**Kick-off: farm drone that carries loads on a rope**

Growers on terraces and wet ground lose hours carrying fertiliser, seedlings and fruit by hand. We want a battery-powered multirotor drone that lifts these loads on a rope sling. Our farm brand will sell it online, 40,000 a year. Buyers unpack it themselves, and most returns will start with a damaged limb.

**Flight**
- It lifts 50 kg, with the load hook at least 4 m below the airframe.
- It weighs 47 kg ready to fly, with battery and sling but no load.
- It hovers for 5 minutes with full load on one charge.
- If one drive stops under full load, it still comes down level.
- The rope may swing 30° fore and aft without touching the landing gear.

**Ground handling**
- Ready to fly, it fits a clear pad of 3.5 × 3.5 m.
- One person folds it without tools to ride in a pick-up, within 1.5 × 1.5 m of floor and 1.1 m of height. The battery may travel separately.
- Folded, nothing works loose under 0.5 g sideways.
- Unloaded, it stands on a 15° slope.
- It must refuse to start if it has not been fully unfolded and locked.

**Battery**
- 52.2 V nominal, to suit our chargers.
- Swapped by one gloved person without tools, and no heavier than 15 kg.

**Surroundings and service**
- It works in rain, dust and wet fertiliser.
- It needs satellite positioning, obstacle sensing ahead and behind, and a picture for the pilot.
- A dealer must be able to replace a damaged limb with one that has already been run and tested, without soldering.

Layout, materials, processes and suppliers are open. Please report any target you cannot meet rather than trimming it quietly.

## Design

## What the drives and arms must carry

At the target mass, the loaded aircraft weighs 97 kg. My own weight estimate is higher, about 56 kg empty, so I size for 106 kg.

Eight drives at their lasting torque of 12 N m should lift 142 kg, a figure still to be tested. That puts 142 / 4 = 35.5 kg, or 348 N, on each of four arms. Over the longest arm, 762 mm, this is 265 N m at the root. With half as much again for gusts, I design for 400 N m. Both rotors at peak torque would bring 442 N m, so the controllers must still be made to cap a pair at 18 N m each.

## Four arms, eight rotors

Four single rotors would be simplest, but losing one loses a corner. Eight rotors side by side in a ring could be about 1 m across on the 3.5 m pad and would stay out of each other's wash, but they need eight arms to fold and lock.

I choose four arms with a 1,372 mm propeller above and below each tip. The lower rotor works in the upper one's wash and loses some lift. In return, every corner keeps one rotor after a failure. The front motors stand 1,778 mm apart and the rear ones 1,528 mm. Front and rear discs on one side clear each other by at least 50 mm in plan, so a much larger propeller would need longer arms.

## A frame with an open middle

The rope belongs near the middle of the four motors, so the body must leave that space free. A single casting would be over 700 mm long. Instead, two die-cast A380 frames, one at the nose and one round the battery, are joined by two extruded 6061 beams of 24 × 64 mm. Screws clamp the joints and spring pins locate them.

Arm lift bends each beam by 348 N × 0.714 m × 1.5 = 373 N m. Through the rope strap's screw holes the section modulus is about 8,400 mm³, which gives 44 MPa.

## Arms that fold past each other

Detachable arms would make the farmer plug in high-current leads, so the arms fold with their cables in place. The front arms swing 120° aft and down, the rear arms 131° forward and up. The rear joints sit 70 mm higher, so the folded arms pass. Moulded nylon holders on the beams snap round the tubes.

Each arm is a carbon tube of 50 × 46 mm, bonded 80 mm deep into die-cast ends. At the screw holes in the root sleeve it sees at most 348 N × 0.682 m × 1.5 = 356 N m over about 3,000 mm³, or 119 MPa.

The hinge pin is 10 mm thick. If it carries the whole 400 N m, each ear takes 400 / 0.0658 = 6.1 kN. The bush centre lies 11.5 mm inside the ear's, so the pin bends with 70 N m, about 720 MPa. That calls for class 10.9 steel.

A threaded collar could lock the joint, but it takes several turns and can be left half done. A lever with an eccentric goes past centre behind a hardened pin and pulls with 1 kN. Acting 81 mm from the hinge, it keeps the joint closed up to 81 N m of folding moment. The rear arms come closest to that: they fold upward about an axis 12° off the rotors' own, so lift tries to fold them with 348 N × sin 12° × 0.71 m × 1.5 = 77 N m. That leaves only 5% between two estimates, so the eccentric must pull harder, and lever and lugs be checked for it. A proximity sensor sees the shut lever, and an open one blocks starting.

## Direct drive and hinged blades

Each motor turns its propeller directly. At 48 rpm/V it makes about 0.2 N m per ampere, so 12 N m takes 60 A and the 20 N m peak takes 100 A. A gearbox would allow a smaller motor but add wear and a part that can jam.

Loaded hover at 106 kg needs 12 × 106 / 142 = 9.0 N m. Two 6003 bearings are preloaded with 320 N. A rotor's mean thrust at peak torque is about 17.75 × 20 / 12 = 29.6 kg, or 290 N. The upper rotor lifts more than the lower, so its thrust must be measured, and a stronger spring fitted if it passes 320 N. The shafts are hollow, which lets a radio aerial hang below each front lower rotor without turning.

The blades pivot on 10 mm shoulder bolts. Spinning pulls them straight, and they fold back for transport. They are glass-filled nylon, up to 13 mm thick, moulded over a core of the same nylon. One solid shot of that thickness would cool slowly and sink.

## The rope

A winch would add mass and another drive, and the brief asks only for a fixed drop. Two 8 mm rope legs run from the beams to a shackle, then one 10 mm rope runs to a snap hook 4.9 m down. A single top fixing would need a cross member in the open bay.

At 2 g the load pulls 50 × 9.81 × 2 = 981 N, against 15 kN for the shackle and ring. The ropes and knots still need a load test. Aluminium guards keep the rope legs off the cable ducts.

## Power without a tangle

The battery drops onto a blade connector rated at 500 A. At rated torque eight drives draw 8 × 48 = 384 A. A heavy-copper board splits this between four arm terminals.

Each speed controller sits beside its arm tube, in the propeller's wash, so the three motor leads stay short. The arm harness runs inside the tube and passes behind the hinge pin, with a sleeved loop for folding. The battery's fuse must pass 384 A, too much to guard one drive's leads. So each drive has a 125 A fuse of its own, soldered to that board beside its positive stud. A controller draws no more from the supply than its motor takes, which is 100 A at peak. After a failure the surviving rotor takes 17.9 / 0.2 = 90 A, 72% of the fuse's rating. But the terminal's studs are rated at only 80 A, so a landing on one rotor calls for a stronger terminal. The fuse guards the leads against a short, and the controller's limit against a slow overload. Whether it clears a short before the battery's fuse does is still to be tested.

The nose holds radar, stereo unit, pilot's camera and sealed electronics modules on silicone dampers. A second radar looks back from the tail.

## Processes for 40,000 a year

This volume pays for dies. Motor bases, bells, arm ends and frames are die-cast with draft, then machined at seats, joints and screw holes. Hinge blocks and blade clamps are forged 6061, since they carry concentrated loads. Covers, casings and the battery's case are moulded with walls of about 2 to 2.5 mm. Beams, ducts, rope guards and skids are cut from extrusions. Stators, magnet rings, bearings, carbon tubes, sensors, cells and rigging are bought.

## Build and repair

The body is screwed together first. Motors, controllers and propellers go onto each arm on the bench, where it is wired and run. The finished arm is then pinned to the body and connected by ring lugs and plugs. A dealer replaces it the same way. If a short in the old arm has blown a drive's fuse, the dealer changes the heavy-copper board as well; it is held by screws, ring lugs and plugs, so this needs no soldering either. Covers, battery and sling come last.

To fold, take the battery out and fold each side's rear arm before its front one. Without the battery the aircraft weighs about 44 kg, with 6.5 kg at each arm's tip. With both rear arms forward, the tips put the centre of mass 13 × (683 + 428) / 44 = 328 mm ahead of the landing hoops' middle. With both front arms aft, it lies 13 × (453 + 734) / 44 = 351 mm behind. The hoops' own feet reach only 282 mm each way, so the aircraft would tip onto its nose or tail.

A straight 6061 channel, 900 mm long, is therefore bolted under each hoop as a skid. It reaches 450 mm each way and passes about 60 mm under the folded front arms' aerials. Beyond the bolt it bends with 44 × 9.81 / 2 × (0.351 - 0.259) = 20 N m over about 200 mm³, or 100 MPa. The pair weighs 0.6 kg.

## Check against the brief

- **50 kg load:** to be tested. The estimated lift at lasting torque is 142 kg against 106 kg.
- **47 kg empty:** missed. Pieces and wires come to about 56 kg. This is the main weakness, and it costs flight time (step 2).
- **5 minutes loaded:** to be tested. At about 250 A, 80% of 30 Ah lasts 5.8 minutes.
- **One drive stopped:** to be tested. The surviving rotor needs about 17.9 N m, above its lasting 12 and below its peak 20, so it must land at once.
- **Hook 4 m down:** met, 4.9 m below the beams and 4.4 m below the feet.
- **30° swing:** met. At the cross bars' height the rope moves 104 mm; the nearer bar is over 320 mm away. The landing hoops stay about 35 mm outboard of the rope legs.
- **3.5 m pad:** met, 3.17 × 2.81 m over the discs.
- **Folded size:** met, about 1.3 m wide over the front blades, 1.1 m long and 0.9 m high. One person works the levers and snap-in holders by hand.
- **0.5 g sideways:** to be tested; the estimate is 0.7 g.
- **15° slope:** met with all arms open. With the centre of mass about 50 mm above the beams' middle, it tips over a skid's edge at atan(240 / 532) = 24°. Missed with one side folded: the tips shift that centre by 6.5 × (880 + 756 - 286 - 237) / 44 = 164 mm, and it tips at atan(76 / 532) = 8°. Missed too with both rear arms forward: it tips over the skids' front ends at atan((450 - 328) / 532) = 13°. Either the skids become longer and stand wider, or the buyer agrees to folding on flatter ground.
- **Start lock:** missed for the blades. Four latch sensors check the arms; the folding blades have none and rely on the spin to open them. So the rotors are to idle first, and the controller is to block take-off unless each one's current shows both blades open. That check isn't in the model yet, comes only after the start, and is untested (step 1).
- **Battery:** met, 52.2 V and about 12 kg, with a handle and a thumb latch.
- **Rain, dust and fertiliser:** to be tested. The nose covers only shed water; the modules inside are sealed. The motors are open, so their bearings, listed without seals, must become 6003-2RS.
- **Positioning, sensing and picture:** met by the units fitted.
- **Limb replacement:** met, with no soldering.

## To do next

None of this is in the model that follows yet. Both steps, and the changes and tests named above, hold up its release.

1. Test whether the rotors' current at idle gives away a single folded blade, and ask the buyer whether a check at idle will do. If either fails, the blades need sensors.
2. Ask the buyer: may it weigh about 56 kg? Losing 9 kg would take smaller drives and battery, and cost lift and flight time.

design.py (build123d, millimetres) builds the pieces and their assembly, and ends with product, the parts list, where each made piece names the folder of its shop programs. Its other words: bodies: what moves as one, the first standing still; joins: how the copies of a body hold; joints: a tree, each at 0 in the pose drawn; stops: copies that meet at the end of a range; springs: their two ends; cables: drawn only; order: each copy with the way it comes from, and how far; show: about six seconds of the product at work; limbs: a latch, tab or flap that bends as part of its piece; yearly: how many are made in a year; spec: the ratings, loads, sizes and flows of such a product; drives: what moves each axis; tools: tool points with their payload; balances: it walks, flies, swims or balances; harnesses: wires and cables with their ends, holds and runs, cut to length. Part 1 of 4:

FILE: design.py
"""Coaxial eight-rotor farm drone with a rope sling. The nose points to +y."""
import math
from collections import namedtuple
from functools import cache

from build123d import *


# ---------------------------------------------------------------- general
HOVER = 5583  # height of the side beams as the load leaves the ground
DRAFT, DEEP_DRAFT, FORGE_DRAFT = 1.5, 1, 2.5
STOCK = 0.6  # left on cast and forged faces that are machined
PRESS = 0.04  # interference of pressed shafts and bushes
LEAD_IN = 0.5  # chamfer of bored and reamed seats
GATE_FLAT = 0.15  # where a gate is trimmed off a curved face
COVER_WALL = 2
BOARD_T = 1.6
GASKET_T, GASKET_GAP, GASKET_STOP = 3, 2, 6  # closed-cell foam, squeezed by a third as far as bosses round the screws let it
PITCH = {3: 0.5, 4: 0.7, 5: 0.8, 6: 1, 8: 1.25, 10: 1.5}  # ISO 261 coarse threads
CLEAR = {3: 3.4, 4: 4.5, 5: 5.5, 6: 6.6}  # ISO 273 medium holes

# ---------------------------------------------------------------- frame
BEAM_X, BEAM_W, BEAM_H, BEAM_WALL, BEAM_R = 178, 24, 64, 2.5, 4
BEAM_IN, BEAM_OUT = BEAM_X - BEAM_W / 2, BEAM_X + BEAM_W / 2
BEAM_LAND, BEAM_LAND_Z = 4.5, 13  # thicker walls where screws and pins sit
BEAM_REAR, BEAM_FRONT = -182, 279
DOWEL_D, DOWEL_L = 8, 12  # ISO 8752 spring pins
LAP_FRONT, LAP_REAR, LAP_Z, LAP_ACCESS = (242, 268), (-170, -144), 20, 9  # screw rows of the beam ends
EAR_T = 8
CORNER_PLATE, CORNER_T, CORNER_X, CORNER_Y = (30, 48), 1.52, 172, 255
CORNER_SCREWS = [(x, y) for x in (-10, 10) for y in (-18, 18)]
TRUNK_PORT, TRUNK_PORT_D = (-112, 0), 21  # cable way into the right beam
NOSE_Y, NOSE_HALF, NOSE_BACK, NOSE_FACE, NOSE_H, NOSE_WALL = 340, 196, -58, 55, 45, 3.8
NOSE_POST_X, NOSE_POST_Y, NOSE_POST_D = 135, (-51, 48), 8.8  # cover screw posts
NOSE_WINDOW = (244, 24, 18)  # width, height and middle of the plug window
NOSE_PORTS, NOSE_PORT_D = ((149, 12), (BEAM_X, 16)), 13  # x and z of the cable holes
TAIL_Y, TAIL_PARTING, RING_H, RING_WALL = -232, 20, 52, 4
SLOT_W, SLOT_D, SLOT_END = 306, 154, 22  # battery slot; square corners lead the arms' moments straight into its walls
TOWER_Y, TOWER_TOP, TOWER_WALL = (-52, 44), 118, 3.5
SHELF_HALF, SHELF_BACK, SHELF_T = 184, -140, 2.5
PAD_RIB = (19, 8.5)  # width and depth behind each pair of hinge screws
DUCT_Y, DUCT_W, DUCT_H, DUCT_WALL, DUCT_HOLES = (-70, 180), 24, 28, 2, (105, -105)
HOLDER_Y, HOLDER_W, HOLDER_WALL, HOLDER_FOOT, HOLDER_SCREW, HOLDER_JAW = (-112, 208), 26, 4, 30, 21, 19.5
LOW_CUP, HIGH_CUP = (0.8, 4, 0), (1, 3, 16)  # play round the tube, wall, and the slope at which the arm comes in

# ---------------------------------------------------------------- landing gear
LEG_D, LEG_WALL, LEG_BEND, LEG_X, LEG_SPLAY = 28.575, 1.5, 65, 177, 8
LEG_Y = (NOSE_Y, -290)
LEG_TOP, LEG_MOUTH, LEG_BOLT_Z, LEG_SOCKET_D, LEG_SEAT_D = -45, -95, -75, 38, 28.7
LEG_NUT_X = 160  # the battery slot leaves the rear sockets too little wall for a thread
HOOP = ((315, LEG_TOP), (315, -115), (372, -368), (322, -466), (210, -466), (110, -368))  # half a hoop: y from its middle, z
SKID_L, SKID_WALL, SKID_BOLT_Y, SKID_EAR, SKID_LIP = 900, 2, 259, (30, 7), -2  # ears: length and top; heights are from the axis of the hoop's foot
BAR_D, BAR_WALL, BAR_Z, BAR_GAP = 19.05, 1.2, -290, 16
TEE_WALL, TEE_LEG, TEE_BAR, TEE_BOSS, TEE_GAP, TEE_SCREWS = 3.2, 27, 48, 12, 0.2, (-21, 34)

# ---------------------------------------------------------------- arms
FRONT_ARM, REAR_ARM = 762, 710  # joint face to motor axis
FOLD_PITCH, ARM_SWEEP, STATION = 12, 30, 33
REAR_STATION, REAR_HEADING, ARM_RISE, REAR_LEAN = (-222, -260, 70), 220, 5, 20
FRONT_FOLD, REAR_FOLD = 120, 131
FRONT_CANT, REAR_CANT = 3, 8  # of the motors about their arm
TUBE_D, TUBE_BORE, SOCKET_BORE, SOCKET_D, SOCKET_DEPTH, THROAT = 50, 46, 50.3, 56, 80, 44  # glass beads in the epoxy keep a bond line of 0.15
SLEEVE_L, SLEEVE_SCREW, MOUNT_SCREW, SCREW_BOSS = 100, 80, -125, 33
PIN_OFFSET, PIN_D, KNUCKLE_R, KNUCKLE_H = 38, 10, 12.5, 28.9
BUSH_D, BUSH_L, BUSH_FLANGE = 12, 17, 18
SLEEVE_FLANGE = (6, -21, 30, 37)  # thickness, from y, to y, half height
HOOP_RIBS, HOOP_RIB_D = (47, 56, 65), 63  # round the sleeve, on the latch's side
WAFFLE_X, WAFFLE_Z, WAFFLE = (17, 34, 51), (-17.5, 0, 17.5), (14, 14.5)
FORK_GAP, FORK_HALF, FORK_SEAT, FORK_R, FORK_FLOOR, FORK_SLOT = 30, 39, 35.8, 12, 6, 34
DISC_D, DISC_STACK = 20, 3.4  # disc springs draw the fork onto the bushes with 4 kN: 9 N m of friction hold an unlatched arm
BLOCK_V = (-60, 27)
BLOCK_ROWS = (-48, 6)
BLOCK_SCREWS = [(v, w) for v in BLOCK_ROWS for w in (-18, 18)]
LATCH_AT, CATCH_AT, LATCH_PIN_D, LATCH_OPEN = (-2, 43), (48, 43), 6, 38
# The eccentric is turned until the shut lever pulls with 1 kN, and is clamped there; it lies past the strike pin's centre, so that load shuts the lever
ECCENTRIC_D, ECCENTRIC_THROW, STRIKE_D, PAST_CENTRE = 12.7, 0.8, 6, 1.2
STRIKE_AT = (CATCH_AT[0] - math.sqrt((ECCENTRIC_D + STRIKE_D) ** 2 / 4 - PAST_CENTRE ** 2), CATCH_AT[1] - ECCENTRIC_THROW + PAST_CENTRE)
LUG_FACE, LUG_TOP, LUG_HALF, LUG_STOCK = 40.5, 49.5, 12, 2.2
LEVER_T, LEVER_R, LEVER_HALF, LEVER_WEB, LEVER_X = 1.9, 2, 15.3, 9, (9, 100, 134)
LEVER_FLANGE = ((100, -3), (56, -13), (38, -13), (14, -8), (-8, -8), (-8, 7))
LEVER_TONGUE = 22
GRIP_X, GRIP_L, GRIP_WRAP, GRIP_WALL, GRIP_JAW, GRIP_ROOT = 108, 22, 120, 3, 2, 40
SENSOR_X, SENSOR_BOSS, SENSOR_PITCH = 15, 30, 1  # latch sensor M8 x 1 to IEC 60947-5-2
HARNESS_D, ROOT_BUSH_X, TIP_BUSH_X = 17, 110, -112

# ---------------------------------------------------------------- arm tips
MOUNT_H, MOUNT_HALF, MOUNT_L, MOUNT_FLAT, MOUNT_WALL, MOUNT_END = 52, 26, 62, 40, 2.6, -175
WEB_WINDOW_X, WEB_WINDOW = -47, (66, 42, 20)  # in the mount's web, for the harness: length, height and corner radius
WEB_PORT_Z, WEB_PORT_D = -29, 22  # in the web, for the aerial's plug
MOTOR_SCREW_X, MOTOR_SCREW_Z = 24, 8
CASING = ((78, 26), (73, 44), (57, 62))  # radius, height
CASING_NECK = (-71.5, 60, 30)
CASING_SCREWS = ((-47, 39), (-47, -39), (56, 0))
ESC_X, ESC_Y, ESC_L, ESC_W, ESC_H, ESC_WALL, ESC_FIN, ESC_PLATE_T = -125, 30, 106, 58, 23, 2, 7, 1.21
ESC_SCREWS = [(x, y) for x in (-46, 46) for y in (-23, 23)]
ESC_BOARD, ESC_BOARD_Z, ESC_PAD = (82, 52), 15.5, (21, 28, 35)  # the thermal pad's x, length and width
ESC_BOARD_SCREWS = [(x, y) for x in (-33, ESC_PAD[0]) for y in (-22, 22)]  # one pair presses the transistors into the pad
ESC_HUMP, ESC_LENS = (-14, 25), (-44, 7, 26)  # x and length; x, length and width
ESC_FINS = [2 + 5.4 * k for k in (-7, -6, *range(8))]
SEAL_W, SEAL_HOLE_Y, SEAL_HOLE_Z, SEAL_HOLE_D = 35, 8.6, 10, 14

# ---------------------------------------------------------------- motors, from the mount's face
STATOR_D, STATOR_BORE, STATOR_Z, STATOR_H, COIL_OUT, SLOTS, POLES = 100, 66, 16, 33, 6, 36, 42
RING_D, RING_BORE, RING_Z, RING_TOP = 112, 107, 13, 53
SHAFT_D, SHAFT_BORE, SHAFT_END, SHAFT_HEAD = 17, 11, 2, (21, 2)
BEARING_D, BEARING_W, BEARING_Z, SHOULDER_D = 35, 10, (7, 39), 31  # 6003
BEARING_SEAT, JOURNAL_D = BEARING_D - 0.01, SHAFT_D - 0.01  # M7 and g5: only the outer rings are pressed, and the shaft slides in
HUB_D, HUB_TOP, BASE_T, CHEEK_T, CHEEK_H = 42.5, 49, 3, 5, 15
SHIM_T, CIRCLIP_T, GROOVE_D = 0.8, 1, 16.2  # DIN 471 for a shaft of 17
PRELOAD_T = 1.4  # a wave spring loads both bearings with more than the rotor's full thrust
SHIM_Z = BEARING_Z[0] - PRELOAD_T - SHIM_T
FAN_D, FAN_Z, FAN_T, VANES, BELL_TOP = 134, 59, 2.2, 24, 69
LEAD_R = 42

# ---------------------------------------------------------------- propellers
PROP_D, PIVOT_R, ROOT_R, ROOT_T = 1372, 36, 17, 12
CLAMP_T, WASHER_T, BOLT_D = 6, 1, 10
CLAMP_SCREWS = [(x, y) for x in (-11, 11) for y in (-13, 13)]
CLAMP_HALF = CLAMP_T + WASHER_T + ROOT_T / 2
# blade sections: x, leading and trailing edge, thickness, pitch angle; solid, and thick enough inboard to keep flutter above 3000 rpm
BLADE = ((0, 15, -15, 11.4, 0), (25, 15, -15, 11.8, 0), (60, 20, -24, 13, 9), (110, 27, -41, 13, 18), (170, 31, -52, 12.5, 19), (250, 30, -51, 11, 15),
         (350, 27, -44, 9, 12), (450, 23, -37, 6.8, 10), (540, 18, -31, 4.8, 8), (610, 13, -26, 3.4, 7), (PROP_D / 2 - PIVOT_R, 4, -22, 2.4, 6))
BLADE_GATE = 0.6  # the flat that the gate leaves on the eye
# Each blade is moulded over a core of the same nylon, so that neither shot is thicker than 4.5
CORE_L, CORE_INSET, CORE_SHARE, CORE_TRAIL = 530, 3.5, 0.34, 0.11  # length, inset, share of the thickness, and of the chord that stays solid behind it
CORE_PIPS, CORE_PIP_D = ((2, 0.55), (4, 0.3), (5, 0.55), (6, 0.3), (7, 0.55)), 3.5  # section and share of its chord; they centre the core in the mould
ROTOR_HEADINGS = (161, 16, 119, 153, 176, 55, 156, 9)  # upper and lower rotor of each arm

# ---------------------------------------------------------------- nose and tail
TOP_COVER = ((0, 388, 111, 8), (12, 378, 106, 12), (24, 300, 92, 16))  # height, width, depth, corner
BOTTOM_COVER = ((0, 300, 111, 8), (10, 296, 107, 10), (20, 250, 84, 16))
FRONT_COVER = ((0, 380, 90, 8), (30, 330, 87, 14), (48, 290, 82, 18))
REAR_COVER = ((0, 366, 56, 14), (76, 358, 52, 16), (108, 340, 48, 20))
REAR_COVER_Y, REAR_COVER_SCREWS, LUG_SCREW_Z, LUG_T = -112, (-110, 0, 110), 14, 7
END_SCREW_Y, END_SLOPE = 7, 3  # one more screw in each end of the rear cover
RTK_X, RTK_SEAT, RTK_D, RTK_H = 105, 130, 38, 32  # inboard of the rear rotors' discs
RTK_PORT_X = 142  # holes for the aerials' leads
RADAR_D, RADAR_H, RADAR_BASE, RADAR_SCREW_R = 66, 104, (84, 28), 30
FRONT_BOLT_Z, LAMP_X, LAMP_Z, LAMP_D = -24, 62, -16, 32
STEREO_X, STEREO = 108, (28, 68, 54)
CAMERA_Z, CAMERA_D, CAMERA_REACH = -16, 40, 90
REAR_RADAR = (96, 46, 120)
HUB_BOARD, HUB_Z, HUB_Y = (250, 98), 8, -2  # it stands on six silicone dampers, which keep the motors' buzz from the gyros
DAMPER_D, DAMPER_STUD, DAMPER_THREAD = 8, 6, 3.6
TRUNK_TIE, TIE_SPAN = (111, 26), 9  # a bridge in that board
HUB_SCREWS = [(x, y) for x in (-100, 0, 100) for y in (-44, 23)]
MODULE_X, MODULE_Y, MODULE = (-82, 0, 82), -11, (76, 56, 18)
MODULE_SCREWS = [(x, y) for x in (-32, 32) for y in (-22, 22)]
HEADER_Y, HEADER_WAYS, HEADER_PITCH, HEADER_POST, HEADER_H, HEADER_REACH, RECEPTACLE_H = 16, 8, 2.54, 0.64, 2.5, 6, 8.5  # 0.1 inch header and socket
CARD, CARD_Z, CARD_SCREWS = (52, 44), HEADER_H + RECEPTACLE_H - GASKET_GAP, ((-21, 0), (21, 0))
VENT_AT, VENT_D = (9, -12), 3  # static port of the barometer
JACKS, JACK_D, JACK_TOP = [(x, y) for y in (-10, 8) for x in (10, -10)], 6.35, 24  # SMA jacks of the radio and satellite aerials
AERIAL_D, AERIAL_L, AERIAL_STEM = 20, 100, 8

# ---------------------------------------------------------------- supply
PACK_W, PACK_D, PACK_R, PACK_H, PACK_WALL, PACK_LIP = 296, 144, 30, 250, 2.5, 9
PACK_SEAT = TAIL_PARTING + RING_H
HANDLE_SPAN, HANDLE_H = 150, 62  # room for a gloved hand
GUIDE, GUIDE_Z, GUIDE_SCREW = (44, 80, 5), 68, 26
SLIDE_X, SLIDE_Y, SLIDE_W, SLIDE_T, SLIDE_TRAVEL = 156, 12, 28, 4.5, 9.5  # battery latch
SLIDE_NOSE, SLIDE_FIN, SLIDE_FIN_H, SLIDE_HEAD = -16, (-7, -3.5), 24, (4, 35)
KEEPER_X, KEEPER_WALL, KEEPER_SCREWS, SLIDE_PLAY = (SLIDE_FIN[1] + SLIDE_TRAVEL, 25), 3, ((12, -20), (12, 20)), 0.25
SPRING_D, SPRING_WIRE, SPRING_COILS, SPRING_FREE, SPRING_L = 6, 0.7, 16, 33, KEEPER_X[1] - KEEPER_WALL - SLIDE_FIN[1]
SOCKET_Y, SOCKET, SOCKET_WALL = -147, (270, 148, 20), 2.2
SOCKET_SCREWS = [(x, y) for x in (-106, 106) for y in (-64, 24)]
LID_SCREWS = [(x, y) for x in (-124, 124) for y in (-64, 64)]
POWER_BOARD, POWER_Z, POWER_T = (180, 140), 7, 3
POWER_SCREWS = [(x, y) for x in (-84, 84) for y in (-64, 64)] + [(-40, 0), (40, 0)]
TERMINAL_X, TERMINAL_Y, TERMINAL_PITCH, TERMINAL_H, TERMINAL_PIN = 50, 44, 12, 7, 4.2
FUSE, FUSE_X = (4.6, 12, 4), -13  # one for each drive, between the battery's copper and its positive stud
POST_X, POST_Y, POST_D = 17, -48, 8.4  # solder posts of the battery connector
BLADE_PLUG = (64, 20)  # width and depth of the battery connector

# ---------------------------------------------------------------- sling
SLING_Y, ROPE_D, BRIDLE_D, KNOT_L = 10, 10, 8, 45
SADDLE_W, SADDLE_T, SADDLE_SCREW, SADDLE_Z = 11, 1.5, 14, -21
GUARD_L, GUARD_WALL, GUARD_TOP, GUARD_IN, GUARD_FLOOR = 80, 2.5, -14, BEAM_W / 2 + 0.05, -BEAM_H / 2 - DUCT_H - 0.5
GUARD_OUT = GUARD_IN + GUARD_WALL
KNOT_Z, APEX_Z, HOOK_Z, SACK_Z, SACK_HEADING = -110, -2440, -4920, -5500, 19
HOOK_L, HOOK_W, HOOK_WIRE, LINK_R, EYE_R, SHACKLE_JAW = 120, 50, 10, 22.5, 10.5, 16
LINK_Z, LINK_LAP = (APEX_Z - LINK_R, APEX_Z - 3 * LINK_R - SHACKLE_JAW + HOOK_WIRE + 0.05), (HOOK_WIRE + ROPE_D) / 2
SACK = ((0, 150, 110), (25, 185, 135), (70, 230, 160), (125, 255, 165), (165, 262, 140), (188, 255, 70), (194, 240, 16))  # from the waist: x, width, height

# ---------------------------------------------------------------- plugs and their pins
VOLTS, FULL_VOLTS, DRIVE_AMPS, PHASE_AMPS = 52.2, 58.8, 48, 60  # supply and motor current of one drive at rated torque
TRUNK_PINS = ("VAUX", "GND", "CANH", "CANL", "PWM5", "PWM6", "PWM7", "PWM8", "+5V_LATCH", "GND", "LATCH3", "LATCH4")
RADAR_PINS = ("+12V_RADAR", "GND", "CANH", "CANL")
SENSOR_PINS = ("+12V_SIGHT", "GND", "CANH", "CANL")
CAMERA_PINS = ("+12V_SIGHT", "GND", "VIDEO_P", "VIDEO_N")
LAMP_PINS = ("+12V_LAMPS", "LAMP_N")
DRIVE_PINS = ("CANH", "CANL", "PWM", "PWM_N")
ARM_PINS = [("CANH", "CANL", f"PWM{2 * n - 1}", "GND", "CANH", "CANL", f"PWM{2 * n}", "GND", "+5V_LATCH", f"LATCH{n}", "GND") for n in (1, 2, 3, 4)]
HEADER_PINS = ("+5V_A GND TX RX VIDEO_P VIDEO_N - - - - - - - - +5V_A GND", "+5V GND CANH CANL TX RX PWM1 PWM2 PWM3 PWM4 PWM5 PWM6 PWM7 PWM8 +5V GND",
               "+5V_B GND CANH CANL LATCH1 LATCH2 LATCH3 LATCH4 LAMPS - - - - - +5V_B GND")
ARM_PLUG_Y, TRUNK_PLUG_Y = 25, 6  # on the power board
PEG_D, PEG_SPAN, PEG_REACH = 1.7, 12.5, 9.68  # Molex Nano-Fit 105314, 12 ways, with its latch
HUB_PEGS, POWER_PEGS = ([(x + PEG_REACH, y + s * PEG_SPAN / 2) for s in (1, -1)] for x, y in ((60, TRUNK_TIE[1]), (75, TRUNK_PLUG_Y)))


# ================================================================ where the links lie (aircraft frame)
def sin(a):
    return math.sin(math.radians(a))


def cos(a):
    return math.cos(math.radians(a))


def tan(a):
    return math.tan(math.radians(a))


def point(frame, *p):
    return (frame * Pos(*p)).position


def way(frame, *d):
    return point(frame, *d) - frame.position


def facing(p, z):
    return Location(Plane(tuple(p), z_dir=tuple(z)))


def opposite(frame):
    """The place on the other side of the aircraft for a piece that is symmetric about its own XY plane."""
    p = Plane(frame)
    return Location(Plane((-p.origin.X, p.origin.Y, p.origin.Z), (-p.x_dir.X, p.x_dir.Y, p.x_dir.Z), (p.z_dir.X, -p.z_dir.Y, -p.z_dir.Z)))


def pod_frame(arm, length, cant):
    d = way(arm, 1, 0, 0)
    return Pos(point(arm, length, 0, 0)) * Rot(Z=math.degrees(math.atan2(d.Y, d.X))) * Rot(Y=-math.degrees(math.asin(d.Z))) * Rot(X=cant)


def rotor_frame(motor, heading):
    d = way(motor.inverse(), cos(heading), sin(heading), 0)
    return motor * Rot(Z=round(math.degrees(math.atan2(d.Y, d.X))))


def hoop_points():
    half = [(max(HOOP[1][1] - z, 0) * tan(LEG_SPLAY), y, z) for y, z in HOOP]
    return [Vector(p) for p in half + [(x, -y, z) for x, y, z in half[::-1]]]


def tee_frame(hoop, end):
    """Z runs up the leg; the cross bar lies in the XZ plane."""
    a, b = (point(hoop, p.X, end * p.Y, p.Z) for p in hoop_points()[1:3])
    up, inward = (a - b).normalized(), Vector(-math.copysign(1, a.X), 0, 0)
    return Location(Plane(a + (b - a) * ((BAR_Z - a.Z) / (b.Z - a.Z)), inward - up * inward.dot(up), up))


SIDES = (1, -1)
FLIP = Rot(X=180)
NOSE, TAIL = Pos(0, NOSE_Y, 0), Pos(0, TAIL_Y, TAIL_PARTING)
JOINT_FACE = Pos(STATION, 0, 0) * Rot(Z=ARM_SWEEP)  # the open arm, seen from its hinge block
FRONT_RIGHT = NOSE * Pos(NOSE_HALF, 0, 0) * Rot(X=FOLD_PITCH) * JOINT_FACE
REAR_LEFT = Pos(REAR_STATION) * Rot(Z=REAR_HEADING) * Rot(Y=-ARM_RISE) * Rot(X=-REAR_LEAN)
ARM_NAMES = ("front right", "front left", "rear left", "rear right")
ARMS = [FRONT_RIGHT, opposite(FRONT_RIGHT), REAR_LEFT, opposite(REAR_LEFT)]
ARM_LENGTHS, FOLDS = (FRONT_ARM, FRONT_ARM, REAR_ARM, REAR_ARM), (FRONT_FOLD, FRONT_FOLD, REAR_FOLD, REAR_FOLD)
BLOCKS = [arm * JOINT_FACE.inverse() for arm in ARMS]
PINS = [arm * Pos(0, -PIN_OFFSET, 0) for arm in ARMS]
PODS = [pod_frame(*arm) for arm in zip(ARMS, ARM_LENGTHS, (-FRONT_CANT, FRONT_CANT, -REAR_CANT, REAR_CANT))]
HALVES = [pod * turn for pod in PODS for turn in (Pos(), FLIP)]  # upper and lower drive of each arm
MOTORS = [half * Pos(0, 0, MOUNT_H) for half in HALVES]
ROTORS = [rotor_frame(motor, heading) for motor, heading in zip(MOTORS, ROTOR_HEADINGS)]
PIVOTS = [rotor * Rot(Z=a) * Pos(PIVOT_R, 0, BELL_TOP + CLAMP_HALF) for rotor in ROTORS for a in (0, 180)]
CCW = (0, 3, 4, 7)  # rotors that turn anticlockwise, seen from above
ESC_PADS = [half * Pos(ESC_X, ESC_Y, 0) * Rot(X=-90) for half in HALVES]
ESCS = [pad * Pos(0, 0, ESC_PLATE_T + GASKET_GAP) for pad in ESC_PADS]
HOOPS = [Pos(s * LEG_X, sum(LEG_Y) / 2, 0) * Rot(Z=90 - 90 * s) for s in SIDES]
FOOT = hoop_points()[3]
SKIDS = [hoop * Pos(FOOT.X, 0, FOOT.Z) for hoop in HOOPS]
TEES = [tee_frame(HOOPS[0], 1), tee_frame(HOOPS[1], -1), tee_frame(HOOPS[0], -1), tee_frame(HOOPS[1], 1)]
BAR_WAY = way(TEES[0].inverse(), -1, 0, 0)
TEE_HOLES = [Vector(TEE_SCREWS[0], 0, 0), BAR_WAY * TEE_SCREWS[1]]
BARS = [Pos(0, tee.position.Y, BAR_Z) * Rot(Z=a) for tee, a in ((TEES[0], 0), (TEES[2], 180))]
HOLDERS = [Pos(BEAM_OUT, y, 0) * Rot(X=90 + FOLD_PITCH) for y in HOLDER_Y]
DUCTS = [Pos(s * BEAM_X, sum(DUCT_Y) / 2, -BEAM_H / 2) * Rot(Z=90 - 90 * s) for s in SIDES]
NOSE_MID = (NOSE_BACK + NOSE_FACE) / 2
ROOF, BELLY = NOSE * Pos(0, NOSE_MID, NOSE_H), NOSE * Pos(0, NOSE_MID, -NOSE_H) * Rot(Y=180)
FACE = NOSE * Pos(0, NOSE_FACE, 0) * Rot(X=-90)  # z forward, y down
HUB = NOSE * Pos(0, HUB_Y, HUB_Z)
MODULES = [HUB * Pos(x, MODULE_Y, BOARD_T + GASKET_GAP) for x in MODULE_X]
HOOD = TAIL * Pos(0, REAR_COVER_Y, SHELF_T)
HOOD_SEATS = [HOOD * Pos(x, -REAR_COVER[0][2] / 2, 0) * Rot(X=90 - DRAFT) * Pos(0, LUG_SCREW_Z, 0) for x in REAR_COVER_SCREWS]
HOOD_SEATS += [HOOD * Pos(s * REAR_COVER[0][1] / 2, END_SCREW_Y, 0) * Rot(Z=90 * s) * Rot(X=90 - END_SLOPE) * Pos(0, LUG_SCREW_Z, 0) for s in SIDES]
POWER = Pos(0, SOCKET_Y, 0) * Rot(X=-90)  # z forward, y down
TERMINALS = [POWER * Pos(sx * TERMINAL_X, sy * TERMINAL_Y, POWER_Z + POWER_T) * Rot(Z=90 - 90 * sx) for sx, sy in ((1, 1), (-1, 1), (-1, -1), (1, -1))]
PACK = Pos(0, TAIL_Y, PACK_SEAT + PACK_WALL)
LID_H = TOWER_TOP - PACK_SEAT - PACK_WALL - 0.2
GUIDES = [TAIL * Rot(Z=90 - 90 * s) * Pos(SLOT_W / 2, 0, 0) * Rot(Y=DEEP_DRAFT) * Pos(0, 0, GUIDE_Z - TAIL_PARTING) * Rot(Y=-90) for s in SIDES]
SLIDE = Pos(SLIDE_X, TAIL_Y + SLIDE_Y, TOWER_TOP)
SLIDE_SPRING = SLIDE * Pos(SLIDE_FIN[1], 0, SLIDE_T + SPRING_D / 2 + 0.1) * Rot(Y=90)
LOAD = Pos(0, SLING_Y, SACK_Z) * Rot(Z=SACK_HEADING)


# ================================================================ sketches and features
Bore = namedtuple("Bore", "at along d depth kind fine", defaults=["drill", None])  # kind: drill, tap, ream, bore or spot; fine: a pitch that isn't coarse
Skim = namedtuple("Skim", "on length width depth")  # a milled flat: what stands above the plane goes
UP, DOWN = (0, 0, 1), (0, 0, -1)
ACROSS = Rot(X=90)  # a sketch in XZ


def disc(d, *spots):
    with BuildSketch() as s:
        with Locations(*(spots or [(0, 0)])):
            Circle(d / 2)
    return s.sketch


def plate(w, h, r=0, *spots):
    with BuildSketch() as s:
        with Locations(*(spots or [(0, 0)])):
            RectangleRounded(w, h, r) if r else Rectangle(w, h)
    return s.sketch


def span(x0, x1, y0, y1, r=0):
    return plate(abs(x1 - x0), abs(y1 - y0), r, ((x0 + x1) / 2, (y0 + y1) / 2))


def outline(points, r=0):
    points = [tuple(p)[:2] for p in points]
    clockwise = sum((b[0] - a[0]) * (b[1] + a[1]) for a, b in zip(points, points[1:] + points[:1])) > 0
    with BuildSketch() as s:
        Polygon(*(points[::-1] if clockwise else points), align=None)
        if r:
            fillet(s.vertices(), r)
    return s.sketch


def tapered(sketch, z0, z1, angle=DRAFT):
    """The sketch drawn from height z0 to z1, narrowing by the draft angle."""
    base = Plane.XY if z1 > z0 else -Plane.XY
    with BuildPart() as f:
        extrude(sketch, abs(z1 - z0), dir=base.z_dir)
    solids = [s.draft(s.faces().filter_by(Plane.XY, reverse=True), base, angle) if angle else s for s in f.solids()]
    return Pos(0, 0, z0) * Part(solids)


def pad(sketch, z0, z1, draft=DRAFT, on=Pos()):
    add(on * tapered(sketch, z0, z1, draft))


def pad_both(sketch, z, draft=DRAFT, on=Pos()):
    add([on * tapered(sketch, 0, s * z, draft) for s in SIDES])


def pocket(sketch, z0, z1, draft=DRAFT, on=Pos()):
    add(on * tapered(sketch, z0, z1, draft), mode=Mode.SUBTRACT)


def turned(*profile):
    """A profile of (radius, height) revolved about Z."""
    with BuildPart() as f:
        revolve(Plane.XZ * outline(profile), Axis.Z)
    return f.part


def ring(d, bore, z0, z1):
    return turned((bore / 2, z0), (d / 2, z0), (d / 2, z1), (bore / 2, z1))


def pitch_of(bore):
    return bore.fine or PITCH.get(bore.d)


def machine(bores=(), skims=()):
    cuts = [s.on * tapered(plate(s.length, s.width), 0, s.depth, 0) for s in skims]
    for b in bores:
        r, profile = b.d / 2, [(0, 0), (b.d / 2, 0), (b.d / 2, b.depth)]
        if b.kind in ("bore", "ream"):
            profile[1:2] = [(r + LEAD_IN, 0), (r, LEAD_IN)]
        if b.kind == "tap":
            r = (b.d - pitch_of(b)) / 2
            profile += [(r, b.depth), (r, b.depth + 2 * pitch_of(b))]
        tip = profile[-1][1] + (r * tan(31) if b.kind in ("tap", "drill") else 0)
        cuts.append(facing(b.at, b.along) * turned(*profile, (0, tip)))
    add(cuts, mode=Mode.SUBTRACT)


def hood(rows, wall=0):
    """A faceted cover through rows of (height, width, depth, corner); with a wall, the room inside it."""
    with BuildPart() as f:
        sections = []
        for k, (z, w, d, r) in enumerate(rows):
            drop = 0 if k == 0 else wall if k == len(rows) - 1 else wall * 0.75
            sections.append(Pos(0, 0, z - drop) * plate(w - 2 * wall, d - 2 * wall, r - wall))
        loft(sections, ruled=True)
    return f.part


def wells(spots, floor, top, skin, on=Pos(), d=9.5, hole=CLEAR[4]):
    """Sunk screw seats in a cover, clipped by its skin."""
    flare = (top - floor) * tan(DEEP_DRAFT)
    for x, y in spots:
        add(on * Pos(x, y, 0) * turned((0, floor), (d / 2 + 1.6, floor), (d / 2 + 1.6 + flare, top), (0, top)) & skin)
        seat = floor + COVER_WALL
        add(on * Pos(x, y, 0) * turned((0, floor), (hole / 2, floor), (hole / 2, seat), (d / 2, seat), (d / 2 + flare, top), (0, top)), mode=Mode.SUBTRACT)


# ================================================================ frame
def beam_holes(side):
    """In the beam's own frame: its axis is Y, and side * X points outward."""
    inward, x = (-side, 0, 0), side * BEAM_W / 2
    laps = [(y, s * LAP_Z, d) for a, b in (LAP_FRONT, LAP_REAR) for y, d in ((a, CLEAR[5]), ((a + b) / 2, DOWEL_D), (b, CLEAR[5])) for s in SIDES]
    seats = [point(h, 0, s * HOLDER_SCREW, 0) for h in HOLDERS for s in SIDES]
    return ([Bore((x, y, z), inward, LAP_ACCESS, BEAM_LAND + 1) for y, z, _ in laps] + [Bore((-x, y, z), (side, 0, 0), d, BEAM_LAND + 1) for y, z, d in laps]
            + [Bore((x, p.Y, p.Z), inward, 4, BEAM_LAND + 3, "tap") for p in seats]
            + [Bore((0, sum(DUCT_Y) / 2 + y, -BEAM_H / 2), UP, 4, BEAM_LAND + 3, "tap") for y in DUCT_HOLES]
            + [Bore((t * BEAM_W / 2, SLING_Y + s * SADDLE_SCREW, SADDLE_Z), (-t, 0, 0), 4, BEAM_LAND + 3, "tap") for s in SIDES for t in SIDES]
            + [Bore((side * (CORNER_X + u - BEAM_X), CORNER_Y + y, BEAM_H / 2), DOWN, 4, BEAM_LAND + 3, "tap") for u, y in CORNER_SCREWS if u > 0]
            + [Bore((-x, *TRUNK_PORT), (side, 0, 0), TRUNK_PORT_D, BEAM_WALL + 1)] * (side > 0))


def beam_room():
    w, h = BEAM_W / 2, BEAM_H / 2 - BEAM_LAND
    quarter = [(w - BEAM_WALL, BEAM_LAND_Z), (w - BEAM_LAND, BEAM_LAND_Z + 2), (w - BEAM_LAND, h - 1), (w - BEAM_LAND - 1, h)]
    half = quarter + [(-x, z) for x, z in quarter[::-1]]
    return half + [(-x, -z) for x, z in half]


def side_beam(side):
    with BuildPart() as p:
        pad(plate(BEAM_W, BEAM_H, BEAM_R), -BEAM_FRONT, -BEAM_REAR, 0, ACROSS)
        pocket(outline(beam_room()), -BEAM_FRONT, -BEAM_REAR, 0, ACROSS)
        machine(beam_holes(side))
    return p.part


def make_right_beam():
    return side_beam(1)


def make_left_beam():
    return side_beam(-1)


def leg_socket(y, lift):
    """The right leg's socket with its gussets and the flat for its bolt; lift is the parting's height."""
    mouth = LEG_MOUTH - lift
    pad(disc(LEG_SOCKET_D, (LEG_X, y)), 0, mouth, DEEP_DRAFT)
    pad(span(LEG_X - 24, NOSE_HALF + 2, y - 4.5, y + 4.5), 0, mouth + 10, DEEP_DRAFT / 2)
    loft([plate(5, 90, 0, (LEG_X, y)), Pos(0, 0, -BEAM_H / 2 - lift) * plate(4, 86, 0, (LEG_X, y)), Pos(0, 0, mouth + 6) * plate(2.6, 32, 0, (LEG_X, y))], ruled=True)


def leg_holes(y, lift, *far):
    return [b for s in SIDES for b in (Bore((s * LEG_X, y, LEG_MOUTH - lift), UP, LEG_SEAT_D, LEG_TOP - LEG_MOUTH, "bore"),
                                       Bore((s * NOSE_HALF, y, LEG_BOLT_Z - lift), (-s, 0, 0), CLEAR[4], 7),
                                       Bore((s * (LEG_X - 14), y, LEG_BOLT_Z - lift), (-s, 0, 0), *far))]


def hinge_holes(frame, blocks):
    local = [frame.inverse() * b for b in blocks]
    return ([Bore(point(b, 0, v, w), way(b, -1, 0, 0), 6, PAD_RIB[1] + 3, "tap") for b in local for v, w in BLOCK_SCREWS]
            + [Bore(point(b, 0, v, 0), way(b, -1, 0, 0), DOWEL_D, PAD_RIB[1] + 1) for b in local for v in BLOCK_ROWS])


def lap_holes(frame, rows):
    holes = [(y, 5, EAR_T + 2, "tap") for y in rows] + [(sum(rows) / 2, DOWEL_D, EAR_T + 0.2)]
    return [Bore(point(frame.inverse(), s * BEAM_IN, y, t * LAP_Z), (-s, 0, 0), *size) for s in SIDES for y, *size in holes for t in SIDES]


NOSE_POSTS = [(s * NOSE_POST_X, y) for s in SIDES for y in NOSE_POST_Y]
CAMERA_SCREWS = [(s * 27, CAMERA_Z) for s in SIDES]  # x, z on the nose's face
STEREO_SCREWS = [(STEREO_X - 21, z) for z in (-24, 34)]
FRONT_FRAME_HOLES = (leg_holes(0, 0, 4, 11, "tap") + hinge_holes(NOSE, BLOCKS[:2]) + lap_holes(NOSE, LAP_FRONT)
                     + [Bore((x, y, s * NOSE_H), (0, 0, -s), 4, 10, "tap") for x, y in NOSE_POSTS for s in SIDES]
                     + [Bore((s * (CORNER_X + x), CORNER_Y + y - NOSE_Y, BEAM_H / 2), DOWN, 4, 5.5, "tap") for x, y in CORNER_SCREWS if x < 0 for s in SIDES]
                     + [Bore((x, y + HUB_Y, 0), DOWN, 3, 8, "tap") for x, y in HUB_SCREWS]
                     + [Bore((s * NOSE_POST_X, NOSE_FACE, FRONT_BOLT_Z), (0, -1, 0), 4, 14, "tap") for s in SIDES]
                     + [Bore((x, NOSE_FACE, z), (0, -1, 0), 4, 9, "tap") for x, z in CAMERA_SCREWS + STEREO_SCREWS]
                     + [Bore((s * x, NOSE_BACK, z), (0, 1, 0), NOSE_PORT_D, NOSE_WALL + 1) for s in SIDES for x, z in NOSE_PORTS])


@cache
def front_frame_casting():
    with BuildPart() as p:
        pad_both(span(-NOSE_HALF - 1, NOSE_HALF + 1, NOSE_BACK, NOSE_FACE + 1, 6), NOSE_H, DEEP_DRAFT)
        for s in SIDES:
            pocket(span(3 - NOSE_HALF, NOSE_HALF - 3, NOSE_BACK + NOSE_WALL - 0.6, NOSE_FACE - 2, 4), s * NOSE_H, 0, DEEP_DRAFT)
        for v in BLOCK_ROWS:
            pad_both(plate(PAD_RIB[1], PAD_RIB[0], 1.5, (NOSE_HALF - PAD_RIB[1] / 2 - 0.5, v * cos(FOLD_PITCH))), 35, DEEP_DRAFT)
        pad_both(span(BEAM_IN - EAR_T, BEAM_IN + 1, LAP_FRONT[0] - NOSE_Y - 10, NOSE_BACK + 2), BEAM_H / 2, DEEP_DRAFT)
        spar = span(BEAM_IN - EAR_T + 1, BEAM_IN - 2, NOSE_BACK + 1, NOSE_FACE - 1)  # takes the arm's moment from both long walls to the ear
        pad(spar, 0, -BEAM_H / 2 - 4, DEEP_DRAFT)
        add(tapered(spar, 0, NOSE_H, DEEP_DRAFT).split(Plane((0, NOSE_BACK, BEAM_H / 2 + 4), z_dir=(0, sin(25), cos(25))), Keep.BOTTOM))
        pad_both(plate(NOSE_POST_D, NOSE_POST_D + 3, 3, *NOSE_POSTS[:2]), NOSE_H, DEEP_DRAFT)
        pad_both(plate(9, 6, 1.5, *[(x, NOSE_FACE - 3.5) for x in (CAMERA_SCREWS[0][0], STEREO_SCREWS[0][0])]), NOSE_H - 4, DEEP_DRAFT)
        for x in {x for x, _ in HUB_SCREWS if x >= 0}:  # brackets of the distribution board
            pad(span(x - 1.6, x + 1.6, NOSE_BACK + 2, NOSE_FACE - 1), 0, -12)
        pad(disc(DAMPER_D, *[(x, y + HUB_Y) for x, y in HUB_SCREWS if x >= 0]), 0, -12)
        leg_socket(0, 0)
        pad(span(LEG_X + 8, NOSE_HALF, -15.5, 15.5), 0, -NOSE_H, DEEP_DRAFT)
        pocket(disc(LEG_SOCKET_D - 7, (LEG_X, 0)) & span(BEAM_IN - 1.8, NOSE_HALF - PAD_RIB[1] - 0.6, -20, 20), 0, LEG_TOP + 3, DEEP_DRAFT)
        pocket(disc(LEG_SEAT_D - STOCK, (LEG_X, 0)), LEG_MOUTH, LEG_TOP - STOCK, DEEP_DRAFT)
        pocket(span(BEAM_IN, NOSE_HALF, -120, BEAM_FRONT - NOSE_Y + 1), -NOSE_H, NOSE_H, 0)  # faces that the slides form
        add(tapered(span(0, NOSE_HALF, -120, NOSE_FACE), LEG_MOUTH, NOSE_H, 0), mode=Mode.INTERSECT)
        mirror(about=Plane.YZ)
        add(nose_window(), mode=Mode.SUBTRACT)
    return p.part


def nose_window():
    return ACROSS * tapered(plate(*NOSE_WINDOW[:2], 5, (0, NOSE_WINDOW[2])), -NOSE_FACE, 8 - NOSE_FACE, 3)


def make_front_frame():
    with BuildPart() as p:
        add(front_frame_casting())
        machine(FRONT_FRAME_HOLES)
    return p.part


REAR_LEG = LEG_Y[1] - TAIL_Y
SOCKET_FACE, BEAM_TOP = SOCKET_Y - TAIL_Y, BEAM_H / 2 + 4 - TAIL_PARTING
RADAR_SCREWS = [(s * (REAR_RADAR[0] / 2 + 7), REAR_COVER_Y) for s in SIDES]
KEEPER_BOSSES = [(SLIDE_X + x, SLIDE_Y + y) for x, y in KEEPER_SCREWS]
REAR_FRAME_HOLES = (leg_holes(REAR_LEG, TAIL_PARTING, CLEAR[4], 6) + hinge_holes(TAIL, BLOCKS[2:]) + lap_holes(TAIL, LAP_REAR)
                    + [Bore((x, SOCKET_FACE, -y - TAIL_PARTING), (0, -1, 0), 4, 10, "tap") for x, y in SOCKET_SCREWS]
                    + [Bore(point(TAIL.inverse() * g, s * GUIDE_SCREW, 0, 0), way(g, *DOWN), 4, 6, "tap") for g in GUIDES for s in SIDES]
                    + [Bore((x, y, TOWER_TOP - TAIL_PARTING), DOWN, 5, 12, "tap") for x, y in KEEPER_BOSSES]
                    + [Bore((x, y, 0), UP, 4, 10, "tap") for x, y in RADAR_SCREWS]
                    + [Bore(point(TAIL.inverse() * seat, 0, 0, -COVER_WALL), way(seat, *DOWN), 4, LUG_T + 2, "tap") for seat in HOOD_SEATS]
                    + [Bore((s * RTK_PORT_X, REAR_COVER_Y, 0), UP, 12, SHELF_T + 1) for s in SIDES])


@cache
def rear_frame_casting():
    seat = TAIL.inverse() * BLOCKS[3]
    top, half, side = TOWER_TOP - TAIL_PARTING, SLOT_W / 2, SLOT_D / 2 + RING_WALL

    def behind(shape, depth):
        return shape.split(Plane(point(seat, -depth, 0, 0), z_dir=way(seat, 1, 0, 0)), Keep.BOTTOM)

    def slot(z):
        grow = abs(z) * tan(DEEP_DRAFT)
        x, y, end = half + grow, SLOT_D / 2 + grow, BEAM_IN - EAR_T + 0.4 + grow  # its ends run out to the ears and the legs' columns
        quarter = [(x, y - SLOT_END - 2 * grow), (end, y - SLOT_END - 2 * grow), (end, y - 1.5), (end - 1.5, y)]
        front = quarter + [(-u, v) for u, v in quarter[::-1]]
        return tapered(outline(front + [(-u, -v) for u, v in front]), z, 0, DEEP_DRAFT)

    with BuildPart() as room:
        add(behind(tapered(span(half + RING_WALL, 240, TOWER_Y[0] + 3, TOWER_Y[1] - 3, 2.5), 0, top - 3, DEEP_DRAFT), TOWER_WALL))
        pocket(disc(LEG_SOCKET_D + 3.6, (LEG_X, REAR_LEG)), top, -1, DEEP_DRAFT)
        for v in BLOCK_ROWS:
            rib = tapered(plate(140, PAD_RIB[0], 0, (half + 50, point(seat, -5, v, 0).Y)), top, -1, DEEP_DRAFT)
            add(rib - behind(rib, PAD_RIB[1]), mode=Mode.SUBTRACT)
        pocket(disc(10, *KEEPER_BOSSES), top, top - 10)
    with BuildPart() as p:
        pad_both(outline([(-10, -side), (half + 8, -side), (LEG_X - 12.7, 3.5 - side), (LEG_X - 11, REAR_LEG - 13), (LEG_X - 13, REAR_LEG + 8.8), (half + RING_WALL, REAR_LEG + 8.8),
                          (half + RING_WALL, side - 8), (BEAM_IN - 2, side - 8), (BEAM_IN - 2, side), (-10, side)]), RING_H, DEEP_DRAFT)
        add(behind(tapered(span(half - 8, 240, *TOWER_Y, 4), 0, top, DEEP_DRAFT), 0))
        add(behind(tapered(disc(LEG_SOCKET_D, (LEG_X, REAR_LEG)), 0, top, DEEP_DRAFT), 0))
        pad(span(-SHELF_HALF, SHELF_HALF, SHELF_BACK - 1, REAR_LEG + 8, 14), 0, SHELF_T)
        pad(span(-SHELF_HALF + 12, SHELF_HALF - 12, SHELF_BACK, SHELF_BACK + 3), 0, -14)
        pad(disc(9, RADAR_SCREWS[0]), 0, 8)
        lug = REAR_COVER_Y - REAR_COVER[0][2] / 2 + COVER_WALL + LUG_T / 2
        pad(plate(12, LUG_T, 1, *[(x, lug) for x in REAR_COVER_SCREWS]), SHELF_T, SHELF_T + LUG_SCREW_Z + 6)
        pad(plate(LUG_T + 1, 12, 1.5, (REAR_COVER[0][1] / 2 - COVER_WALL - LUG_T / 2 - 0.55, REAR_COVER_Y + END_SCREW_Y)), SHELF_T, SHELF_T + LUG_SCREW_Z + 6, END_SLOPE)
        leg_socket(REAR_LEG, TAIL_PARTING)
        ear_end = LAP_REAR[1] - TAIL_Y + 9
        ear = outline([(half - 1, 41.2), (BEAM_IN - 5, 41.2), (BEAM_IN - 5, 49), (BEAM_IN + 1, 57), (BEAM_IN + 1, ear_end), (BEAM_IN - EAR_T, ear_end), (BEAM_IN - EAR_T, 52), (half - 1, 50)])
        for s in SIDES:
            pad(ear, 0, s * BEAM_H / 2 - TAIL_PARTING, DEEP_DRAFT)
        pad(ear & span(0, 200, -20, side + 1), 0, RING_H - 2, DEEP_DRAFT)
        brace = [(BEAM_IN - 4, side), (BEAM_IN + 4.5, side), (BEAM_OUT + 12, TOWER_Y[1] - 2), (BEAM_OUT + 7, TOWER_Y[1] - 2), (BEAM_IN + 5.5, side - 7.5), (BEAM_IN - 4, side - 7.5)]
        pad(outline(brace), BEAM_TOP, RING_H - 3, DEEP_DRAFT)  # from the tower over the beam's end
        pad_both(plate(11, 9, 0, (SOCKET_SCREWS[-1][0], SOCKET_FACE - 3.3)), RING_H - 3, DEEP_DRAFT)
        pocket(span(LEG_X - 5, LEG_X + 5, REAR_LEG + LEG_SOCKET_D / 2 - 2.4, 0), LEG_MOUTH - TAIL_PARTING, 0, DEEP_DRAFT)  # the tower's core passes here
        add(room.part, mode=Mode.SUBTRACT)
        add(behind(tapered(disc(LEG_SEAT_D - STOCK, (LEG_X, REAR_LEG)), LEG_MOUTH - TAIL_PARTING, top - 3, 0.6), TOWER_WALL), mode=Mode.SUBTRACT)
        add([slot(top + 1), slot(LEG_MOUTH - TAIL_PARTING)], mode=Mode.SUBTRACT)
        add(rear_frame_slides(), mode=Mode.SUBTRACT)
        split(bisect_by=Plane.YZ)
        mirror(about=Plane.YZ)
    return p.part


def rear_frame_slides():
    """Flats for the right beam, the right leg bolt and the battery socket."""
    return [tapered(span(BEAM_IN, 260, BEAM_REAR - TAIL_Y - 2, 104), -RING_H - 4, BEAM_TOP, 0),
            tapered(span(NOSE_HALF, 260, REAR_LEG - 8, REAR_LEG + 8), LEG_MOUTH - TAIL_PARTING, LEG_BOLT_Z - TAIL_PARTING + 10, 0),
            tapered(span(-130, 130, SOCKET_FACE, 150), -RING_H, RING_H, 0)]


def make_rear_frame():
    with BuildPart() as p:
        add(rear_frame_casting())
        machine(REAR_FRAME_HOLES)
    return p.part


def make_corner_plate():
    return flat_piece(CORNER_PLATE, CORNER_T, CORNER_SCREWS, CLEAR[4], 5)


def make_frame_pin():
    r, b = DOWEL_D / 2 + 0.02, DOWEL_D / 2 - 1.5
    with BuildPart() as p:
        add(turned((b, 0), (r, 0), (r, 1.2 - DOWEL_L), (r - 0.4, -DOWEL_L), (b, -DOWEL_L)))
        pocket(span(0, DOWEL_D, -0.3, 0.3), 0, -DOWEL_L, 0)
    return p.part


def duct_section():
    """A channel that is open toward the bay."""
    w, h, t = DUCT_W / 2, DUCT_H, DUCT_WALL
    return [(-w, 0), (w, 0), (w, -h), (-w, -h), (-w, t - h), (w - t, t - h), (w - t, -t), (-w, -t)]


DUCT_TIES = (DUCT_HOLES[1], 0, DUCT_HOLES[0])  # holes in the floor, for the cable ties and the screwdriver
DUCT_BORES = [Bore((0, y, 0), DOWN, CLEAR[4], DUCT_WALL + 1) for y in DUCT_HOLES] + [Bore((0, y, -DUCT_H), UP, 9, DUCT_WALL + 1) for y in DUCT_TIES]


def make_cable_duct():
    with BuildPart() as p:
        pad_both(outline(duct_section()), (DUCT_Y[1] - DUCT_Y[0]) / 2, 0, ACROSS)
        machine(DUCT_BORES)
    return p.part


def holder_holes():
    return [Bore((HOLDER_WALL + 0.4, s * HOLDER_SCREW, 0), (-1, 0, 0), CLEAR[4], HOLDER_WALL + 1) for s in SIDES]


def holder_cup(holder, k):
    """Where the folded arm k passes the holder."""
    folded = holder.inverse() * PINS[k] * Rot(Z=-FOLDS[k]) * Pos(0, PIN_OFFSET, 0)
    a, d = folded.position, way(folded, 1, 0, 0)
    return a - d * (a.Z / d.Z)

def driver_way(end, length=150):
    """For the screw that lies behind the stem."""
    return Pos(0, end * HOLDER_SCREW, 0) * Rot(Y=90) * ring(8.5, 0, HOLDER_WALL + 2, length)


def arm_holder(holder, k, play, wall, slope):
    """A foot on the beam, a ribbed stem, and a cup whose far jaw springs over the folded arm k; with the hinge's friction it holds 0.7 g sideways."""
    c = holder_cup(holder, k)
    r, t, end = TUBE_D / 2 + play, HOLDER_WALL, math.copysign(1, c.Y)
    knee, mouth = Vector(22, 0), Pos(c.X, c.Y) * Rot(Z=slope)
    n = (c - knee).normalized().cross(Vector(UP))

    def stem(w, x):
        return outline([(x, w), (knee.X - w * c.Y / 250, w), c - n * w * 0.8, c + n * w * 0.8, (knee.X + w * c.Y / 250, -w), (x, -w)])

    with BuildSketch() as body:
        add([span(-0.4, t + 0.4, -HOLDER_FOOT, HOLDER_FOOT), stem(13, 1), disc(2 * (r + wall), c)])
        add([disc(2 * r, c), mouth * span(HOLDER_JAW, 40, 0, 40 * end), mouth * span(5, 40, 0, -40 * end)], mode=Mode.SUBTRACT)
    with BuildSketch() as recess:
        add(stem(13 - t, t))
        add(disc(2 * (r + wall), c), mode=Mode.SUBTRACT)
    with BuildPart() as p:
        pad_both(body.sketch, HOLDER_W / 2, DEEP_DRAFT)
        for s in SIDES:
            pocket(recess.sketch, s * HOLDER_W / 2, s * t / 2, DEEP_DRAFT)
        split(bisect_by=Plane.YZ)
        add(driver_way(end), mode=Mode.SUBTRACT)
        machine(holder_holes())
    return p.part


def make_low_holder():
    return arm_holder(HOLDERS[0], 0, *LOW_CUP)


def make_high_holder():
    return arm_holder(HOLDERS[1], 3, *HIGH_CUP)


# ================================================================ landing gear
HOOP_HOLES = ([Bore((LEG_D / 2, s * HOOP[0][0], LEG_BOLT_Z), (-1, 0, 0), 4.2, LEG_D + 1) for s in SIDES]
              + [Bore((FOOT.X + LEG_D / 2, s * SKID_BOLT_Y, FOOT.Z), (-1, 0, 0), 4.2, LEG_D + 1) for s in SIDES])
BAR_HALF = TEES[0].position.X - BAR_GAP
BAR_HOLES = [Bore(point(BARS[0].inverse() * tee, TEE_HOLES[1] + Vector(0, BAR_D / 2, 0)), way(tee, 0, -1, 0), 4.2, BAR_D + 1) for tee in TEES[:2]]


def make_landing_hoop():
    with BuildPart() as p:
        with BuildLine() as path:
            FilletPolyline(*hoop_points(), radius=LEG_BEND)
        with BuildSketch(Plane(hoop_points()[0])):
            Circle(LEG_D / 2)
            Circle(LEG_D / 2 - LEG_WALL, mode=Mode.SUBTRACT)
        sweep(path=path.wire())
        machine(HOOP_HOLES)
    return p.part


def make_cross_bar():
    with BuildPart() as p:
        add(Rot(Y=90) * ring(BAR_D, BAR_D - 2 * BAR_WALL, -BAR_HALF, BAR_HALF))
        machine(BAR_HOLES)
    return p.part


SKID_IN = LEG_D / 2 + 0.05
SKID_OUT = SKID_IN + SKID_WALL
SKID_HOLES = ([Bore((SKID_OUT, s * SKID_BOLT_Y, 0), (-1, 0, 0), CLEAR[4], 2 * SKID_OUT + 1) for s in SIDES]
              + [Bore((0, y, -SKID_OUT), UP, 10, SKID_WALL + 1) for y in range(-180, 181, 90)])  # bolts and drains


def make_landing_skid():
    """A channel under the hoop's feet. Only the ears round its bolts stand higher than the feet's axis, so that it clears the hoop's bends."""
    length, top = SKID_EAR
    near, far, end = SKID_BOLT_Y - length / 2, SKID_BOLT_Y + length / 2, SKID_L / 2 + 1
    with BuildSketch() as channel:
        add(span(-SKID_OUT, SKID_OUT, -SKID_OUT, SKID_OUT, 2))
        add([span(-SKID_IN, SKID_IN, -SKID_IN, 20), span(-20, 20, top, 20)], mode=Mode.SUBTRACT)
    with BuildPart() as p:
        pad_both(channel.sketch, SKID_L / 2, 0, ACROSS)
        for y0, y1 in ((-end, -far), (-near, near), (far, end)):
            pocket(span(-20, 20, y0, y1), SKID_LIP, top + 1, 0)
        machine(SKID_HOLES)
    return p.part


def tee_room(grow=0):
    return [ring(LEG_D + 2 * grow, 0, -TEE_LEG - 4, TEE_LEG + 4), facing((0, 0, 0), BAR_WAY) * ring(BAR_D + 2 * grow, 0, 0, TEE_BAR + 4)]


def make_tee_clamp_a():
    r, b = LEG_D / 2 + TEE_WALL, BAR_D / 2 + TEE_WALL
    with BuildPart() as p:
        add(turned((0, -TEE_LEG - 2), (r, -TEE_LEG), (r, TEE_LEG), (0, TEE_LEG + 2)))
        add(facing((0, 0, 0), BAR_WAY) * turned((0, 0), (b, 0), (b, TEE_BAR), (0, TEE_BAR + 2)))
        pad(disc(11, *[(h.X, h.Z) for h in TEE_HOLES]), 0, -TEE_BOSS - 1, on=ACROSS)
        pad(span(TEE_SCREWS[0] - 6.5, 0, -16, 16, 5), 0, -TEE_WALL, on=ACROSS)
        pocket(disc(4.8, *[(h.X, h.Z) for h in TEE_HOLES]), 0, -TEE_BOSS - 1, DEEP_DRAFT, ACROSS)
        add(tee_room(), mode=Mode.SUBTRACT)
        split(bisect_by=Plane.XZ.offset(-TEE_GAP), keep=Keep.BOTTOM)
    return p.part


def make_tee_clamp_b():
    with BuildPart() as p:
        add(make_tee_clamp_a())
        mirror(about=Plane.XZ, mode=Mode.REPLACE)
    return p.part


# ================================================================ arm hinges
FORK_PIN, LATCH_PIN = point(JOINT_FACE, 0, -PIN_OFFSET, 0), point(JOINT_FACE, *LATCH_AT, 0)
BLOCK_SKIMS = [Skim(Location(Plane((0, -5, 0), (0, 1, 0), (-1, 0, 0))), 124, 90, 2),
               Skim(Location(Plane((FORK_SLOT, -28, 0), (0, 1, 0), (1, 0, 0))), 80, 2 * FORK_GAP, 32),
               Skim(JOINT_FACE * Location(Plane((0, 6, 0), (0, 0, 1), (1, 0, 0))), 100, 56, 2)]
BLOCK_HOLES = [*[Bore((FORK_PIN.X, FORK_PIN.Y, s * FORK_HALF), (0, 0, -s), DISC_D + 1, FORK_HALF - FORK_SEAT, "spot") for s in SIDES],
               Bore((FORK_PIN.X, FORK_PIN.Y, FORK_SEAT), DOWN, PIN_D, 2 * FORK_SEAT + 1, "ream"),
               Bore((LATCH_PIN.X, LATCH_PIN.Y, LEVER_HALF), DOWN, LATCH_PIN_D + 0.1, 2 * LEVER_HALF),
               *[Bore((0, v, w), (1, 0, 0), CLEAR[6], FORK_FLOOR + 0.5) for v, w in BLOCK_SCREWS],
               *[Bore((0, v, 0), (1, 0, 0), DOWEL_D, FORK_FLOOR + 0.5) for v in BLOCK_ROWS]]


@cache
def hinge_block_forging():
    u, v = FORK_PIN.X, FORK_PIN.Y
    with BuildSketch() as plan:
        add(outline([(-2, BLOCK_V[0] - 3), (u + FORK_R * sin(18), v - FORK_R * cos(18)), (u + FORK_R * sin(4), v + FORK_R * cos(4)),
                     point(JOINT_FACE, STOCK, -24, 0), point(JOINT_FACE, STOCK, 34, 0), (-2, BLOCK_V[1] + 3)]))
        add(disc(2 * FORK_R, (u, v)))
    with BuildSketch() as lug:
        add([disc(14, LATCH_PIN), outline([(-2, 20), (15, 20), (15, LATCH_PIN.Y), (LATCH_PIN.X + 0.4, LATCH_PIN.Y + 6.9), (3, LATCH_PIN.Y + 7.5), (3, 52), (-2, 52)])])
    flange = Location(Plane.YZ)
    back, foot = span(*BLOCK_V, -FORK_HALF, FORK_HALF, 5), span(20, 50, 0.1 - LEVER_HALF, LEVER_HALF - 0.1, 3)
    with BuildPart() as p:
        add(flange * tapered(back, 0, 66, FORGE_DRAFT) & tapered(plan.sketch, -50, 50, 0))
        add(flange * tapered(foot, 0, 20, FORGE_DRAFT) & tapered(lug.sketch, -50, 50, 0))
        pad(back, 0, -1, FORGE_DRAFT, flange)
        pad(foot, 0, -1, FORGE_DRAFT, flange)
        pocket(span(-90, 21, STOCK - FORK_GAP, FORK_GAP - STOCK, 6), 66, FORK_FLOOR, FORGE_DRAFT, flange)
    return p.part


def make_hinge_block():
    with BuildPart() as p:
        add(hinge_block_forging())
        machine(BLOCK_HOLES, BLOCK_SKIMS)
    return p.part


def socket_core(length):
    """The cored socket of an arm tube and the throat behind it, along Z from the mouth."""
    r, taper = SOCKET_BORE / 2 - 0.25, SOCKET_DEPTH * tan(0.6)
    return turned((0, 0), (r, 0), (r - taper, SOCKET_DEPTH - STOCK), (THROAT / 2, SOCKET_DEPTH - STOCK), (THROAT / 2 - 0.8, length), (0, length))


def tube_screws(x):
    return [Bore((x, 0, s * SCREW_BOSS), (0, 0, -s), 5, 11, "tap") for s in SIDES]
